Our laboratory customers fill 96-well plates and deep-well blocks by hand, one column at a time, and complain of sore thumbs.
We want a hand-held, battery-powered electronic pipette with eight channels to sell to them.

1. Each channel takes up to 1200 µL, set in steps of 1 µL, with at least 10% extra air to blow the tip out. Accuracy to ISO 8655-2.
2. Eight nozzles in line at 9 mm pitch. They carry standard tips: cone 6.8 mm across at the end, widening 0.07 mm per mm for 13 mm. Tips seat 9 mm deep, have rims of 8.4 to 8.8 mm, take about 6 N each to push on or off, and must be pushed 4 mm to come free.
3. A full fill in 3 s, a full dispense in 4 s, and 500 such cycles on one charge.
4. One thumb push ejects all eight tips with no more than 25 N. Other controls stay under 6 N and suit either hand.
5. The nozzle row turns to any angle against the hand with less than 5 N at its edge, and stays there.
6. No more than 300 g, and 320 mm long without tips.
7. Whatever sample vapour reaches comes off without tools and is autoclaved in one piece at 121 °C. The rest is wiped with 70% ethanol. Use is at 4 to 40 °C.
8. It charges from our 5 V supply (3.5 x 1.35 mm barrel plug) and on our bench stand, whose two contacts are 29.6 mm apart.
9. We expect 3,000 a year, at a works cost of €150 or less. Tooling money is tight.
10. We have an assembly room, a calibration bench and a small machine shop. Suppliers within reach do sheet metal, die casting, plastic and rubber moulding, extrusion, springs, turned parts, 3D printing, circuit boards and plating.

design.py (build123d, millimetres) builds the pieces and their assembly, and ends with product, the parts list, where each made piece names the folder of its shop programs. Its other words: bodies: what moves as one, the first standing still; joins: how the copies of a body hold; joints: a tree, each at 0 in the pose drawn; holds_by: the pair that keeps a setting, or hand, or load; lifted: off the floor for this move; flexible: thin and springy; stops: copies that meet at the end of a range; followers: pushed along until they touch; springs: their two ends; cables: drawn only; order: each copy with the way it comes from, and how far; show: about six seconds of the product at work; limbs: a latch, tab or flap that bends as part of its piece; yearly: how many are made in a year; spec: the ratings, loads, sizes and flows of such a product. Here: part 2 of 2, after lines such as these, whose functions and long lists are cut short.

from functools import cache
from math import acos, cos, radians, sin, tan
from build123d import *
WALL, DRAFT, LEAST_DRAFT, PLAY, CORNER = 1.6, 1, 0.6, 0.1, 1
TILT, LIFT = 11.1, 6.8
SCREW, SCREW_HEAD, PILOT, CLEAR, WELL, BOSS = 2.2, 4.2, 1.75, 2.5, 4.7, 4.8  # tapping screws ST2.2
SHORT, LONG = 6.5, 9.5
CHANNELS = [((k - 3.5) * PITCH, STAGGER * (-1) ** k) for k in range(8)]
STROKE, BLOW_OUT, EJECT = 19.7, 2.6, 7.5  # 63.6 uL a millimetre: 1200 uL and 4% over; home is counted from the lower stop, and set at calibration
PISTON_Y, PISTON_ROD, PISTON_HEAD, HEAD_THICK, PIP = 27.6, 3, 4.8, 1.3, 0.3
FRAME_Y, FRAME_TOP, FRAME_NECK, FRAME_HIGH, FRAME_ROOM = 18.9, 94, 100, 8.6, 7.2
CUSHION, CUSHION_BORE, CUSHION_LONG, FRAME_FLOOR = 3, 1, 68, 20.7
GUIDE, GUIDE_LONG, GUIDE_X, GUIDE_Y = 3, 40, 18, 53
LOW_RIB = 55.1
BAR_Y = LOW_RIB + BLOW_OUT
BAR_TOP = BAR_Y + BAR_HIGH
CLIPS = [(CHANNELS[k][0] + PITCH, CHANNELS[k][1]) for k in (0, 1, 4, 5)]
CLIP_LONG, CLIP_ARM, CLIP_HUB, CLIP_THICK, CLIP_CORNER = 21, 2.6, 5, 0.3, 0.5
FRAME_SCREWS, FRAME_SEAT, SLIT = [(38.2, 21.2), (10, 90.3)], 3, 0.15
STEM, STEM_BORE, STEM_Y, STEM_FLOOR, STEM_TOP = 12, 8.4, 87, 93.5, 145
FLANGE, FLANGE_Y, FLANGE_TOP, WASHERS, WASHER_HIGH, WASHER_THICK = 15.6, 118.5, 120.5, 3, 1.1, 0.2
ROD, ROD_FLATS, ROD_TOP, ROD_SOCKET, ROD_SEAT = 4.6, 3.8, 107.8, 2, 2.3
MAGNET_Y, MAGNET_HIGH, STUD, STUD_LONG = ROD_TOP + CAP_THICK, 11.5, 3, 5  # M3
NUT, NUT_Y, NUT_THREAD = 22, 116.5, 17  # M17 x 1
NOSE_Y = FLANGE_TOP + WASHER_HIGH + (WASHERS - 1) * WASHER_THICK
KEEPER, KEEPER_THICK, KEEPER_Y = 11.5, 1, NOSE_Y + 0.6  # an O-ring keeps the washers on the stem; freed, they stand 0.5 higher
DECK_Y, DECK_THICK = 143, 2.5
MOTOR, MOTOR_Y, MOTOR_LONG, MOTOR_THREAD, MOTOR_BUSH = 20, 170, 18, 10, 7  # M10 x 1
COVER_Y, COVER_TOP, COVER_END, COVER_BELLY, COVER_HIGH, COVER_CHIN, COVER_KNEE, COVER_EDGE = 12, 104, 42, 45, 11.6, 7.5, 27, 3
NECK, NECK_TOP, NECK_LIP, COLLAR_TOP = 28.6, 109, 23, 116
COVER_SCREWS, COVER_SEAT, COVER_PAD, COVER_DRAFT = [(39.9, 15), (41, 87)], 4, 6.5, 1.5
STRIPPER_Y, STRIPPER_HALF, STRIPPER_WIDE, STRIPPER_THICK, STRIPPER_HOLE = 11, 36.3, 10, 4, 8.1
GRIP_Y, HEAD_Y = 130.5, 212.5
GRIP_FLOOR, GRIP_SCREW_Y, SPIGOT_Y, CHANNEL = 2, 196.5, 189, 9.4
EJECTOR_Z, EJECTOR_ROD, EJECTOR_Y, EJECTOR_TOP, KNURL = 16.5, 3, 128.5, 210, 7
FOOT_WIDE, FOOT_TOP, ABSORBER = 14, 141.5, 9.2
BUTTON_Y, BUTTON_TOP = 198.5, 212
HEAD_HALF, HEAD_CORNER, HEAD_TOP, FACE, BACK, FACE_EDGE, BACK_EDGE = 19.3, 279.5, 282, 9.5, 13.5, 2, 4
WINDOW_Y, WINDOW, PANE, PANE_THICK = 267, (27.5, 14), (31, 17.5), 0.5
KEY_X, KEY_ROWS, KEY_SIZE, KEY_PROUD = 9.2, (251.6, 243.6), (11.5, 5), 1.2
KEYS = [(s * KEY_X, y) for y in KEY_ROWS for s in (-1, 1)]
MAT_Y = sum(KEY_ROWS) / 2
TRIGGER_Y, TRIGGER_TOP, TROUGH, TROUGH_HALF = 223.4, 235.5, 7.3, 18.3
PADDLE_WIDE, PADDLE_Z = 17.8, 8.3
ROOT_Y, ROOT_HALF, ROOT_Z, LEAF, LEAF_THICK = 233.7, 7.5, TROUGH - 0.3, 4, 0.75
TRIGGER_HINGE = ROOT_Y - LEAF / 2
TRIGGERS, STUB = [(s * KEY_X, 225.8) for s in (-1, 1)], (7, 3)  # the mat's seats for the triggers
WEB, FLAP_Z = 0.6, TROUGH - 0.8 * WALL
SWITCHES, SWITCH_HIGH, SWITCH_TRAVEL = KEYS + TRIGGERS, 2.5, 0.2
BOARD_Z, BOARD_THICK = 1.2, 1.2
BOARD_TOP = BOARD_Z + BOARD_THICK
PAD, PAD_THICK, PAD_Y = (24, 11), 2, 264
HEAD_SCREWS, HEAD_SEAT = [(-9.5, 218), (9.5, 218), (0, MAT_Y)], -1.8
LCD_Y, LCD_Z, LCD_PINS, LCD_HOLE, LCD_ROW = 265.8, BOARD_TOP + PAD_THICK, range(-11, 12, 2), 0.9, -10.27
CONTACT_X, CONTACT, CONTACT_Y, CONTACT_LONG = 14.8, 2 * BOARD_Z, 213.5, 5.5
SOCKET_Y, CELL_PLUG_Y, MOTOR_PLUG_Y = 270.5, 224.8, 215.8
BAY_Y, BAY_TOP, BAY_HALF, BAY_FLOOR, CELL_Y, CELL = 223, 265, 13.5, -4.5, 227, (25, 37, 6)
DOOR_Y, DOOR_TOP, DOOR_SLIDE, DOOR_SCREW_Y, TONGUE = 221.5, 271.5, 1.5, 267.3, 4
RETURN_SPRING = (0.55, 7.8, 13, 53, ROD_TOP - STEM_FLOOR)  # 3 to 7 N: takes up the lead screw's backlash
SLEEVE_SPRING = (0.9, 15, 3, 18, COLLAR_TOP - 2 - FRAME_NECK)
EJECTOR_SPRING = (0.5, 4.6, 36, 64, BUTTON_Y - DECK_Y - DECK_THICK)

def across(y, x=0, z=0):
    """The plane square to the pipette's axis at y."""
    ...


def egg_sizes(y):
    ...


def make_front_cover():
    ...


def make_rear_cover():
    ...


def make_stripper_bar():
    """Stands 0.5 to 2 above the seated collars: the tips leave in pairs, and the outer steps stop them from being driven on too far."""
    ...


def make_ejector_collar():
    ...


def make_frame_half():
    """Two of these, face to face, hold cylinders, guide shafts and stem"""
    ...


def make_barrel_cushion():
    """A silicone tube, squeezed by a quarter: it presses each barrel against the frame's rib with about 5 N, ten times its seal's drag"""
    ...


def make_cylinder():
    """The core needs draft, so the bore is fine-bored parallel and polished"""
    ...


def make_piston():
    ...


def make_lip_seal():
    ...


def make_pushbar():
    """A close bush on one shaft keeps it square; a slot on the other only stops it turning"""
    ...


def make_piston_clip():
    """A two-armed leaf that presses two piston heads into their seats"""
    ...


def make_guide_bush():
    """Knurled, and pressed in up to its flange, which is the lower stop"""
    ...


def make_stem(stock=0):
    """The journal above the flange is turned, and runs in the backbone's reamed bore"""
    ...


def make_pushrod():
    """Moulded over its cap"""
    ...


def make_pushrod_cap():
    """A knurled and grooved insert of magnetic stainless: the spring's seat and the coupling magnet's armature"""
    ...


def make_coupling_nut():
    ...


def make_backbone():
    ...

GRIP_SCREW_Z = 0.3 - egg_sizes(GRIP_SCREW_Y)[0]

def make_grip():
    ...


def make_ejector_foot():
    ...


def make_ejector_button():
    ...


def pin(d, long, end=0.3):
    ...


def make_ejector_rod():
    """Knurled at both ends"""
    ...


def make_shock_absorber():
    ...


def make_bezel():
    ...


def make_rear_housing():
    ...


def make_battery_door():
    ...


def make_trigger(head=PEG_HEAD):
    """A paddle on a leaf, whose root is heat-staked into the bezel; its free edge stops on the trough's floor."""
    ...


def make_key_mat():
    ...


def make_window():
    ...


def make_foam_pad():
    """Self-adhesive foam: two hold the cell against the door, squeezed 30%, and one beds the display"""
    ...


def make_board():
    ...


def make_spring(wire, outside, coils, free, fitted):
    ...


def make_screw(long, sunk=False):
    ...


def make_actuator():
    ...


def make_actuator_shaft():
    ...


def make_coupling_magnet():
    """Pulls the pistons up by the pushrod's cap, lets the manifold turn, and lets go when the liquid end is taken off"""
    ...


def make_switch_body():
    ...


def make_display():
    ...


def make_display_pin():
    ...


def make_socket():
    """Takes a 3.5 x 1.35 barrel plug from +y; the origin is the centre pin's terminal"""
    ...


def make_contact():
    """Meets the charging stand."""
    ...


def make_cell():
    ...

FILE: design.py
def make_wave_washer():
    """Drawn at its fitted height; three lie nested, and press with 42 N"""
    wave = (WASHER_HIGH - WASHER_THICK) / 2
    rims = [Edge.make_spline([(r * cos(a), r * sin(a), wave + wave * cos(3 * a)) for a in map(radians, range(0, 360, 10))], periodic=True) for r in (6.4, FLANGE / 2)]
    with BuildPart() as washer:
        extrude(Face.make_surface_from_curves(*rims), amount=WASHER_THICK, dir=(0, 0, 1))
    return washer.part


def make_keeper_ring():
    """Drawn as stretched into the stem's groove"""
    with BuildPart() as ring:
        Torus((KEEPER + KEEPER_THICK) / 2, KEEPER_THICK / 2)
    return ring.part


# ---------------------------------------------------------------- the product

POSE = Location((0, 0, LIFT), (TILT, 0, 0))


def at(x, y, z):
    return list((POSE * Pos(x, y, z)).position)


def way(x, y, z):
    return list(Vector(x, y, z).rotate(Axis.X, TILT))


def axial(y, x=0, z=0, turn=0):
    return POSE * across(y, x, z).location * Rot(0, 0, turn)


def flat(x, y, z, over=False):
    return POSE * Location((x, y, z), (0, 180 * over, 0))


def copies(name, *numbers):
    return [f"{name}-{n}" for n in numbers]


def put(names, direction, travel):
    return {"put": names, "from": direction, "travel": travel}


def made(name, material, finish, **more):
    return {name: {"folder": name.lower().replace(" ", "_"), "material": material, "finish": finish, **more}}


def thread(male, d, pitch, z0, z1):
    return {"male": male, "d": d, "pitch": pitch, "from": [0, 0, z0], "to": [0, 0, z1]}


TOP, TIP, FRONT, REAR = way(0, 1, 0), way(0, -1, 0), way(0, 0, 1), way(0, 0, -1)
CREAM, EIGHT, SIX = "#e9e6cf plastic", range(1, 9), range(1, 7)
PRESSES = ["mode key", "up key", "reset key", "down key", "left stub", "right stub"]
PADDLES = ["left trigger", "right trigger"]
KEY_ANGLE, TRIGGER_ANGLE = 4.1, 4.5
# The motor's leads fold beside its tail, with 30 mm to spare for plugging them into the open head
LEAD = [(0, MOTOR_Y + MOTOR_LONG + 3, 5.5, TOP), (5.5, 203, 4.5, TOP), (5.5, 203, 0.5, TIP), (5.5, 194, 0.5, TIP), (5.5, 194, -3.5, TOP), (5.5, 207, -3.5, TOP), (0, MOTOR_PLUG_Y, -0.3, TOP)]
PINS = copies("Display pin", *range(1, len(LCD_PINS) + 1))
ACTUATOR = "captive stepper linear actuator 20 mm, bipolar, 3.7 V 1.7 W, 40 N, stroke 25, 0.0127 a step, M10x1 bush, M3 tip"
SWITCH = "tactile switch 4.2 x 3.2 x 2.5, surface mount, 1.6 N"
DISPLAY = "segment LCD glass 4 digits, 12 pins at 2, 30 x 18"

if __name__ == "__main__":
    half, cylinder, piston, seal, clip = make_frame_half(), make_cylinder(), make_piston(), make_lip_seal(), make_piston_clip()
    long_screw, short_screw, sunk_screw, switch = make_screw(LONG), make_screw(SHORT), make_screw(LONG, True), make_switch_body()
    assembly = Compound(children=[
        POSE * make_grip(),  # Grip-1
        POSE * make_bezel(),  # Bezel-1
        POSE * make_rear_housing(),  # Rear housing-1
        POSE * make_battery_door(),  # Battery door-1
        *[flat(x, 0, 0) * make_trigger() for x, _ in TRIGGERS],  # Trigger
        POSE * make_key_mat(),  # Key mat-1
        flat(0, WINDOW_Y, FACE - WALL) * make_window(),  # Window-1
        flat(0, 0, BOARD_Z) * make_board(),  # Board-1
        flat(0, LCD_Y, LCD_Z) * make_display(),  # Display-1
        *[flat(x, LCD_Y, LCD_Z) * make_display_pin() for x in LCD_PINS],  # Display pin
        *[flat(x, y, BOARD_TOP) * switch for x, y in SWITCHES],  # Switch
        *[flat(x, y, BOARD_TOP + 1.2) * pin(2.1, SWITCH_HIGH - 1.2, 0.15) for x, y in SWITCHES],  # Switch button
        flat(0, SOCKET_Y, BOARD_Z) * make_socket(),  # Charging socket-1
        *[axial(CONTACT_Y, s * CONTACT_X, BOARD_Z - CONTACT / 2) * make_contact() for s in (-1, 1)],  # Charging contact
        *[flat(0, MAT_Y + s * 9.5, BAY_FLOOR - PAD_THICK) * make_foam_pad() for s in (-1, 1)],  # Foam pad
        flat(0, PAD_Y, BOARD_TOP) * make_foam_pad(),  # Foam pad-3
        flat(0, CELL_Y, WALL - BACK + CELL[2]) * make_cell(),  # Cell-1
        axial(NOSE_Y) * make_backbone(),  # Backbone-1
        axial(MOTOR_Y) * make_actuator(),  # Actuator-1
        axial(MAGNET_Y + MAGNET_HIGH) * make_actuator_shaft(),  # Actuator shaft-1
        axial(MAGNET_Y) * make_coupling_magnet(),  # Coupling magnet-1
        axial(BUTTON_Y) * make_ejector_button(),  # Ejector button-1
        axial(EJECTOR_Y, z=EJECTOR_Z) * make_ejector_rod(),  # Ejector rod-1
        axial(DECK_Y + DECK_THICK, z=EJECTOR_Z) * make_spring(*EJECTOR_SPRING),  # Ejector spring-1
        axial(FOOT_TOP, z=EJECTOR_Z) * make_shock_absorber(),  # Shock absorber-1
        axial(COLLAR_TOP) * make_ejector_foot(),  # Ejector foot-1
        axial(NUT_Y) * make_coupling_nut(),  # Coupling nut-1
        *[axial(FLANGE_TOP + k * WASHER_THICK) * make_wave_washer() for k in range(WASHERS)],  # Wave washer
        axial(KEEPER_Y + KEEPER_THICK / 2) * make_keeper_ring(),  # Keeper ring-1
        axial(STEM_FLOOR) * make_stem(),  # Stem-1
        axial(STEM_FLOOR) * make_spring(*RETURN_SPRING),  # Return spring-1
        axial(BAR_TOP - ROD_SOCKET) * make_pushrod(),  # Pushrod-1
        axial(ROD_TOP) * make_pushrod_cap(),  # Pushrod cap-1
        axial(BAR_Y) * make_pushbar(),  # Pushbar-1
        axial(BAR_Y, GUIDE_X) * make_guide_bush(),  # Guide bush-1
        *[axial(GUIDE_Y, s * GUIDE_X) * pin(GUIDE, GUIDE_LONG) for s in (-1, 1)],  # Guide shaft
        *[axial(PISTON_Y, x, z) * piston for x, z in CHANNELS],  # Piston
        *[axial(PISTON_Y, x, z) * seal for x, z in CHANNELS],  # Lip seal
        *[axial(0, x, turn=180 * (z < 0)) * cylinder for x, z in CHANNELS],  # Cylinder
        *[flat(-CUSHION_LONG / 2, FRAME_FLOOR + CUSHION / 2, s * (FRAME_ROOM - CUSHION / 2)) * Rot(0, 90, 0) * make_barrel_cushion() for s in (-1, 1)],  # Barrel cushion
        *[axial(BAR_TOP, x, z) * clip for x, z in CLIPS],  # Piston clip
        *[flat(0, 0, 0, over) * half for over in (True, False)],  # Frame half
        axial(FRAME_NECK) * make_spring(*SLEEVE_SPRING),  # Sleeve spring-1
        axial(NECK_TOP) * make_ejector_collar(),  # Ejector collar-1
        axial(STRIPPER_Y) * make_stripper_bar(),  # Stripper bar-1
        POSE * make_front_cover(),  # Front cover-1
        flat(0, 0, 0, True) * make_rear_cover(),  # Rear cover-1
        *[flat(s * x, y, COVER_SEAT) * long_screw for x, y in COVER_SCREWS for s in (-1, 1)],  # Long screw
        *[flat(s * x, y, s * FRAME_SEAT, s < 0) * long_screw for s in (1, -1) for x, y in FRAME_SCREWS],  # Long screw
        *[flat(x, y, HEAD_SEAT, True) * long_screw for x, y in HEAD_SCREWS],  # Long screw
        axial(BAR_Y + ROD_SEAT) * Rot(180, 0, 0) * long_screw,  # Long screw-12
        *[axial(BAR_TOP + CLIP_THICK, x, z) * short_screw for x, z in CLIPS],  # Short screw
        *[flat(0, y, z, True) * sunk_screw for y, z in ((GRIP_SCREW_Y, GRIP_SCREW_Z), (DOOR_SCREW_Y, -BACK))],  # Sunk screw
    ])

product = {
    "name": "Electronic 8-channel pipette, 1200 uL",
    "yearly": 3000,
    "pieces": {
        **made("Grip", "PC-ABS", CREAM), **made("Bezel", "PC-ABS", CREAM), **made("Rear housing", "PC-ABS", CREAM),
        **made("Battery door", "PC-ABS", CREAM), **made("Trigger", "PP", CREAM, set=True),
        **made("Front cover", "PP", CREAM), **made("Rear cover", "PP", CREAM),
        **made("Ejector button", "acetal (POM)", CREAM), **made("Ejector foot", "acetal (POM)", CREAM),
        **made("Ejector collar", "PP", CREAM), **made("Stripper bar", "PP", CREAM),
        **made("Coupling nut", "PP-GF30", CREAM, threads=[thread(False, NUT_THREAD, 1, GRIP_Y - NUT_Y, FLANGE_TOP - NUT_Y)]),
        **made("Backbone", "PBT-GF30", "black plastic", threads=[thread(True, NUT_THREAD, 1, 0, GRIP_Y + 1.5 - NOSE_Y),
                                                                 thread(False, MOTOR_THREAD, 1, MOTOR_Y - NOSE_Y, MOTOR_Y - MOTOR_BUSH - NOSE_Y)]),
        **made("Stem", "PP-GF30", CREAM), **made("Frame half", "PP-GF30", "grey plastic"), **made("Barrel cushion", "silicone", "grey rubber"),
        **made("Cylinder", "PVDF", "white plastic"), **made("Piston", "PEI", "#c8902c plastic"), **made("Pushbar", "PEI", "#c8902c plastic"),
        **made("Lip seal", "rubber EPDM", "black rubber"), **made("Key mat", "silicone", "#14683f rubber"),
        **made("Shock absorber", "silicone", "grey rubber"), **made("Foam pad", "foam", "black foam"), **made("Window", "PC", "clear"),
        **made("Piston clip", "stainless spring steel 301", "stainless steel", flexible=True),
        **made("Pushrod", "PP-GF30", "black plastic"), **made("Pushrod cap", "stainless steel 430", "stainless steel"),
        **made("Ejector rod", "stainless steel 303", "stainless steel"), **made("Guide bush", "brass C360", "brass"),
        **made("Return spring", "stainless spring steel 301", "stainless steel"), **made("Sleeve spring", "stainless spring steel 301", "stainless steel"),
        **made("Ejector spring", "stainless spring steel 301", "stainless steel"), **made("Board", "FR4", "green"),
        "Actuator": {"bought": ACTUATOR, "material": "steel", "finish": "zinc steel", "grams": 33, "threads": [thread(True, MOTOR_THREAD, 1, 0, -MOTOR_BUSH)]},
        "Actuator shaft": {"bought": ACTUATOR, "material": "stainless steel", "finish": "stainless steel", "grams": 3.8, "threads": [thread(True, STUD, 0.5, 0, -STUD_LONG)]},
        "Coupling magnet": {"bought": "neodymium pot magnet 8 x 4.5 with M3 bush, 11.5 high, 13 N", "material": "steel", "finish": "nickel", "grams": 2.8,
                            "threads": [thread(False, STUD, 0.5, MAGNET_HIGH, MAGNET_HIGH - STUD_LONG - 1)]},
        "Switch": {"bought": SWITCH, "material": "pa6", "finish": "black plastic", "grams": 0.06},
        "Switch button": {"bought": SWITCH, "material": "pom", "finish": "grey plastic", "grams": 0.01},
        "Display": {"bought": DISPLAY, "material": "glass", "finish": "#7f9486 paint", "grams": 3.4},
        "Display pin": {"bought": DISPLAY, "material": "tinned bronze", "finish": "tin", "grams": 0.03},
        "Charging socket": {"bought": "DC barrel socket for a 3.5 x 1.35 plug, three through-hole tabs, 12 V 1 A", "material": "pbt", "finish": "black plastic", "grams": 0.6},
        "Charging contact": {"bought": "surface-mount contact block 2.4 x 2.4 x 5.5, 2 A", "material": "brass", "finish": "nickel", "grams": 0.2},
        "Cell": {"bought": "lithium pouch cell 602535, 3.7 V, 0.5 Ah, 6 x 25 x 37, with protection, thermistor and 3-pin plug", "material": "cell in aluminium foil", "finish": "aluminium", "grams": 10.5},
        "Wave washer": {"bought": "wave spring washer for bearing 625, 15.6 x 12.8 x 0.2, 20 N at 0.9 high", "material": "stainless spring steel", "finish": "stainless steel", "grams": 0.1, "flexible": True},
        "Keeper ring": {"bought": "O-ring 11 x 1, EPDM", "material": "rubber EPDM", "finish": "black rubber", "grams": 0.04},
        "Guide shaft": {"bought": "ISO2338 3x40", "material": "stainless steel", "finish": "stainless steel"},
        "Long screw": {"bought": "TAPPING 2.2x9.5", "finish": "stainless steel"},
        "Short screw": {"bought": "TAPPING 2.2x6.5", "finish": "stainless steel"},
        "Sunk screw": {"bought": "countersunk tapping screw ISO 7050 ST2.2 x 9.5", "material": "stainless steel", "finish": "stainless steel", "grams": 0.2,
                       "threads": [thread(True, SCREW, -0.8, -1, -LONG)]},
    },
    "bodies": {
        "handle": ["Grip-1"],
        "shaft": ["Actuator shaft-1", "Coupling magnet-1"],
        "ejector": ["Ejector button-1", "Ejector rod-1", "Ejector foot-1", "Shock absorber-1"],
        "manifold": ["Stem-1", "Keeper ring-1", *copies("Frame half", 1, 2), *copies("Guide shaft", 1, 2), *copies("Cylinder", *EIGHT), *copies("Barrel cushion", 1, 2), *copies("Long screw", 5, 6, 7, 8)],
        "pistons": ["Pushrod-1", "Pushrod cap-1", "Pushbar-1", "Guide bush-1", *copies("Piston", *EIGHT), *copies("Lip seal", *EIGHT),
                    *copies("Piston clip", 1, 2, 3, 4), *copies("Short screw", 1, 2, 3, 4), "Long screw-12"],
        "sleeve": ["Front cover-1", "Rear cover-1", "Ejector collar-1", "Stripper bar-1", *copies("Long screw", 1, 2, 3, 4)],
        **{f"dome {n}": [f"Switch button-{n}"] for n in SIX},
    },
    "joins": [
        ["Ejector rod-1", "Ejector foot-1", "press"], ["Ejector rod-1", "Ejector button-1", "press"],
        ["Guide bush-1", "Pushbar-1", "press"], ["Pushrod-1", "Pushrod cap-1", "overmould"], ["Window-1", "Bezel-1", "glue"],
        ["Trigger-1", "Bezel-1", "stake"], ["Trigger-2", "Bezel-1", "stake"],
        ["Actuator-1", "Backbone-1", "glue"], ["Coupling magnet-1", "Actuator shaft-1", "glue"],  # their threads are locked
        ["Foam pad-1", "Rear housing-1", "glue"], ["Foam pad-2", "Rear housing-1", "glue"], ["Foam pad-3", "Board-1", "glue"], ["Foam pad-3", "Display-1", "glue"],
        *[[clip, "Display-1", "glue"] for clip in PINS],  # the display comes with its pins set in resin
        *[[part, "Board-1", "solder"] for part in [*PINS, "Charging socket-1", *copies("Charging contact", 1, 2), *copies("Switch", *SIX)]],
    ],
    "joints": [
        {"name": "swivel", "type": "hinge", "on": "handle", "moves": "manifold", "at": at(0, FLANGE_TOP, 0), "axis": TOP, "holds_by": ["Wave washer-1", "Stem-1"], "lifted": True},
        {"name": "drive", "type": "slide", "on": "handle", "moves": "shaft", "at": at(0, MOTOR_Y - 25, 0), "axis": TOP, "holds_by": ["Actuator-1", "Actuator shaft-1"],
         "range": [-BLOW_OUT, STROKE]},  # the part of its stroke that the pistons use
        {"name": "draw", "type": "slide", "on": "manifold", "moves": "pistons", "at": at(0, BAR_TOP, 0), "axis": TOP, "range": [-BLOW_OUT, STROKE]},
        {"name": "eject", "type": "slide", "on": "handle", "moves": "ejector", "at": at(0, DECK_Y, EJECTOR_Z), "axis": TIP, "range": [0, EJECT], "lifted": True},
        {"name": "strip", "type": "slide", "on": "manifold", "moves": "sleeve", "at": at(0, COLLAR_TOP, 0), "axis": TIP, "range": [0, EJECT], "lifted": True},
        *[{"name": f"switch {n}", "type": "slide", "on": "handle", "moves": f"dome {n}", "at": at(x, y, BOARD_TOP + SWITCH_HIGH), "axis": REAR, "range": [0, SWITCH_TRAVEL]}
          for n, (x, y) in zip(SIX, SWITCHES)],
    ],
    "limbs": [
        *[{"name": name, "of": "Key mat-1", "box": [[x - 6, y - 4, 0], [x + 6, y + 4, FACE + 2]], "at": at(x + 6 * x / KEY_X, y, FACE - WALL - WEB / 2),
           "axis": way(0, -x / KEY_X, 0), "range": [0, KEY_ANGLE]} for name, (x, y) in zip(PRESSES, KEYS)],
        *[{"name": name, "of": "Key mat-1", "box": [[x - 5.5, TRIGGER_Y - 2, 0], [x + 5.5, TRIGGER_HINGE, FACE]],
           "at": at(x, TRIGGER_HINGE, FLAP_Z - WEB / 2), "axis": [1, 0, 0], "range": [0, TRIGGER_ANGLE]} for name, (x, _) in zip(PRESSES[4:], TRIGGERS)],
        *[{"name": name, "of": f"Trigger-{n}", "box": [[-PADDLE_WIDE, TRIGGER_Y - 1, TROUGH], [PADDLE_WIDE, TRIGGER_HINGE, FACE + 1]],
           "at": at(x, TRIGGER_HINGE, FACE - LEAF_THICK / 2), "axis": [1, 0, 0], "range": [0, TRIGGER_ANGLE]} for n, name, (x, _) in zip((1, 2), PADDLES, TRIGGERS)],
    ],
    "followers": [
        {"joint": "draw", "between": ["Pushrod cap-1", "Coupling magnet-1"], "toward": 1},  # held together by the magnet's 13 N and the spring
        *[{"joint": stub, "between": [stub, paddle], "toward": -1} for stub, paddle in zip(PRESSES[4:], PADDLES)],
        {"joint": "strip", "between": ["Ejector collar-1", "Ejector foot-1"], "toward": -1},
        *[{"joint": f"switch {n}", "between": [f"Switch button-{n}", key], "toward": -1} for n, key in zip(SIX, PRESSES)],
    ],
    "stops": [
        {"joint": "draw", "at": -BLOW_OUT, "between": ["Guide bush-1", "Frame half-1"]}, {"joint": "draw", "at": STROKE, "between": ["Guide bush-1", "Frame half-1"]},
        {"joint": "eject", "at": 0, "between": ["Shock absorber-1", "Backbone-1"]}, {"joint": "eject", "at": EJECT, "between": ["Ejector foot-1", "Grip-1"]},
        {"joint": "strip", "at": 0, "between": ["Front cover-1", "Frame half-2"]},
    ],
    "springs": [
        {"copy": "Return spring-1", "from": ["manifold", at(0, STEM_FLOOR, 0)], "to": ["pistons", at(0, ROD_TOP, 0)]},
        {"copy": "Sleeve spring-1", "from": ["manifold", at(0, FRAME_NECK, 0)], "to": ["sleeve", at(0, COLLAR_TOP - 2, 0)]},
        {"copy": "Ejector spring-1", "from": ["handle", at(0, DECK_Y + DECK_THICK, EJECTOR_Z)], "to": ["ejector", at(0, BUTTON_Y, EJECTOR_Z)]},
    ],
    "cables": [
        *[{"d": 0.7, "finish": f"{colour} plastic", "through": [["handle", at(x + k - 1.5, y, z), onward] for x, y, z, onward in LEAD]}
          for k, colour in enumerate(("red", "blue", "yellow", "white"))],  # the two windings
        *[{"d": 0.7, "finish": f"{colour} plastic", "through": [["handle", at(5 * x, CELL_Y, -8.5), TIP], ["handle", at(x, CELL_PLUG_Y, -1.7), FRONT]]}
          for x, colour in ((-1, "red"), (0, "black"), (1, "white"))],  # cell and thermistor
    ],
    "order": [  # threaded pieces are screwed along their moves; the motor is plugged in before the rear housing goes on, the cell before the door
        {"group": "drive unit", "steps": [
            {"group": "motor", "steps": [{"put": ["Actuator-1", "Actuator shaft-1"]}, put(["Coupling magnet-1"], TIP, 8)]},
            {"put": ["Backbone-1"]}, put(["@motor"], TOP, 70),
            {"group": "ejector", "steps": [{"put": ["Ejector foot-1"]}, put(["Ejector rod-1"], TOP, 15), put(["Shock absorber-1"], TOP, 75)]},
            put(["@ejector"], TIP, 95), put(["Ejector spring-1"], TOP, 70)]},
        {"put": ["Grip-1"]}, put(["@drive unit"], TOP, 100),
        {"group": "liquid end", "steps": [
            {"put": ["Stem-1"]}, put(["Coupling nut-1"], TIP, 50), put(["Ejector collar-1"], TIP, 35), put(["Sleeve spring-1"], TIP, 35),
            {"group": "rod", "steps": [{"put": ["Pushrod cap-1"]}, put(["Pushrod-1"], TIP, 10)]}, put(["Return spring-1"], TOP, 55), put(["@rod"], TOP, 90),
            {"group": "bar", "steps": [{"put": ["Pushbar-1"]}, put(["Guide bush-1"], TIP, 15)]}, put(["@bar"], TIP, 12), put(["Long screw-12"], TIP, 15),
            *[{"put": copies("Piston", *EIGHT[k::2]), "path": [way(0, HEAD_THICK + 0.3, 0), way(0, 0, side)]} for k, side in ((0, 12), (1, -12))],
            put(copies("Piston clip", 1, 2, 3, 4), TOP, 8), put(copies("Short screw", 1, 2, 3, 4), TOP, 12),
            put(copies("Lip seal", *EIGHT), TIP, 8), put(copies("Guide shaft", 1, 2), TOP, 20),
            *[put(copies("Cylinder", *EIGHT[k::2]), TIP, 40) for k in (0, 1)],
            *[{"group": f"half {n}", "steps": [{"put": [f"Frame half-{n}"]}, put([f"Barrel cushion-{n}"], side, 10)]} for n, side in ((1, FRONT), (2, REAR))],
            put(["@half 1"], REAR, 20), put(["@half 2"], FRONT, 20), put(copies("Long screw", 5, 6), FRONT, 20), put(copies("Long screw", 7, 8), REAR, 20),
            put(["Stripper bar-1"], TIP, 20), put(["Rear cover-1"], REAR, 20), put(["Front cover-1"], FRONT, 20), put(copies("Long screw", 1, 2, 3, 4), FRONT, 20),
            *[put([f"Wave washer-{k + 1}"], TOP, 30) for k in range(WASHERS)], put(["Keeper ring-1"], TOP, 30)]},
        put(["@liquid end"], TIP, 40),
        {"group": "head", "steps": [
            {"put": ["Bezel-1"]}, put(copies("Trigger", 1, 2), FRONT, 12), put(["Window-1"], REAR, 12), put(["Key mat-1"], REAR, 14),
            {"group": "electronics", "steps": [
                {"put": ["Board-1"]}, put(copies("Switch", *SIX) + copies("Switch button", *SIX), FRONT, 5),
                put(["Charging socket-1", *copies("Charging contact", 1, 2)], REAR, 5), put(["Foam pad-3"], FRONT, 5), put(["Display-1", *PINS], FRONT, 8)]},
            put(["@electronics"], REAR, 12), put(["Rear housing-1"], REAR, 15), put(copies("Long screw", 9, 10, 11), REAR, 25)]},
        put(["@head"], TOP, 30), put(["Sunk screw-1"], REAR, 10),
        {"put": ["Ejector button-1"], "path": [way(0, 13, 0), way(0, 0, 20)]},
        put(copies("Foam pad", 1, 2), REAR, 12), put(["Cell-1"], REAR, 12),
        {"put": ["Battery door-1"], "path": [way(0, DOOR_SLIDE, 0), way(0, 0, -8)]}, put(["Sunk screw-2"], REAR, 10),
    ],
    "show": [
        {"move": {"right trigger": TRIGGER_ANGLE}, "seconds": 0.3}, {"move": {"right trigger": 0, "drive": STROKE}, "seconds": 2},
        {"move": {"right trigger": TRIGGER_ANGLE}, "seconds": 0.3}, {"move": {"right trigger": 0, "drive": -BLOW_OUT}, "seconds": 3},
        {"move": {"drive": 0}, "seconds": 0.3}, {"move": {"eject": EJECT}, "seconds": 0.4}, {"move": {"eject": 0}, "seconds": 0.3},
        {"move": {"swivel": 90}, "seconds": 0.6}, {"move": {"swivel": 0}, "seconds": 0.6},
    ],
    "spec": {
        "grams": 256, "volts": 3.7, "watts": 1.7, "range_c": [4, 40],
        "mates": [["Cylinder-1", "tip cone 1000"], ["Cylinder-1", "pitch 9"]],
        "wetted": ["Cylinder-1", "Piston-1", "Lip seal-1"], "meets": ["water", "ethanol", "autoclave"],  # wetted by vapour only; the liquid end is autoclaved whole, the handle never
        "work": [{"drive": "drive", "by": "motor", "out": "draw", "travel": STROKE + BLOW_OUT, "newtons": 5, "rated": 20},  # its thrust at 7.5 mm/s
                 {"drive": "eject", "by": "finger", "out": "strip", "travel": EJECT, "newtons": 36}],
        "loads": [{"on": "Cylinder-4", "newtons": 40, "way": TOP, "at": at(CHANNELS[3][0], 0, 0)}, {"joint": "eject", "newtons": 48}],
        "acts": [
            {"act": "lift", "mate": "bench", "grip": "Grip-1", "at": at(egg_sizes(MOTOR_Y)[0], MOTOR_Y, 0), "by": ["weight"], "curve": [[0, 0], [1, 2.5], [100, 2.5]], "source": "worked"},
            {"act": "turn the manifold", "joint": "swivel", "from": 0, "to": 90, "grip": "Front cover-1", "at": at(COVER_BELLY - 5, LOW_RIB, COVER_HIGH), "hold": "Grip-1",
             "by": [*copies("Wave washer", *range(1, WASHERS + 1)), ["Stem-1", "Coupling nut-1"]], "curve": [[0, 0], [1, 4], [3, 3.4], [90, 3.4]], "source": "worked"},
            {"act": "key press", "joint": "up key", "from": 0, "to": KEY_ANGLE, "grip": "Key mat-1", "at": at(*KEYS[1], FACE + KEY_PROUD), "hold": "Grip-1",
             "by": ["Key mat-1", "switch dome"], "curve": [[0, 0], [2.5, 0.4], [3.6, 2.2], [KEY_ANGLE, 1.7]], "source": "worked"},
            {"act": "tip on", "mate": "tip 1000", "grip": "Grip-1", "at": at(egg_sizes(MOTOR_Y)[0], MOTOR_Y, 0), "by": ["eight tip collars stretching on the cones"],
             "curve": [[0, 0], [8.4, 2], [9, 48]], "source": "worked, at 6 N a tip"},
            {"act": "key press, trigger to aspirate or dispense", "joint": "right trigger", "from": 0, "to": TRIGGER_ANGLE, "grip": "Trigger-2", "at": at(KEY_X, TRIGGER_Y + 1, FACE),
             "hold": "Grip-1", "by": ["Trigger-2", "Key mat-1", "switch dome"], "curve": [[0, 0], [1, 0.5], [4, 3.6], [TRIGGER_ANGLE, 3.3]], "source": "worked"},
            {"act": "tip eject", "joint": "eject", "from": 0, "to": EJECT, "grip": "Ejector button-1", "at": at(0, BUTTON_TOP, EJECTOR_Z), "hold": "Grip-1",
             "by": ["Ejector spring-1", "Sleeve spring-1", "friction of the tips, two at a time"],
             "curve": [[0, 6], [0.5, 6.5], [0.6, 19], [1, 9], [1.1, 20], [1.5, 9.5], [1.6, 20.5], [2, 10], [2.1, 21], [2.6, 9], [EJECT, 13]], "source": "worked, at 6 N a tip"},
        ],
    },
}
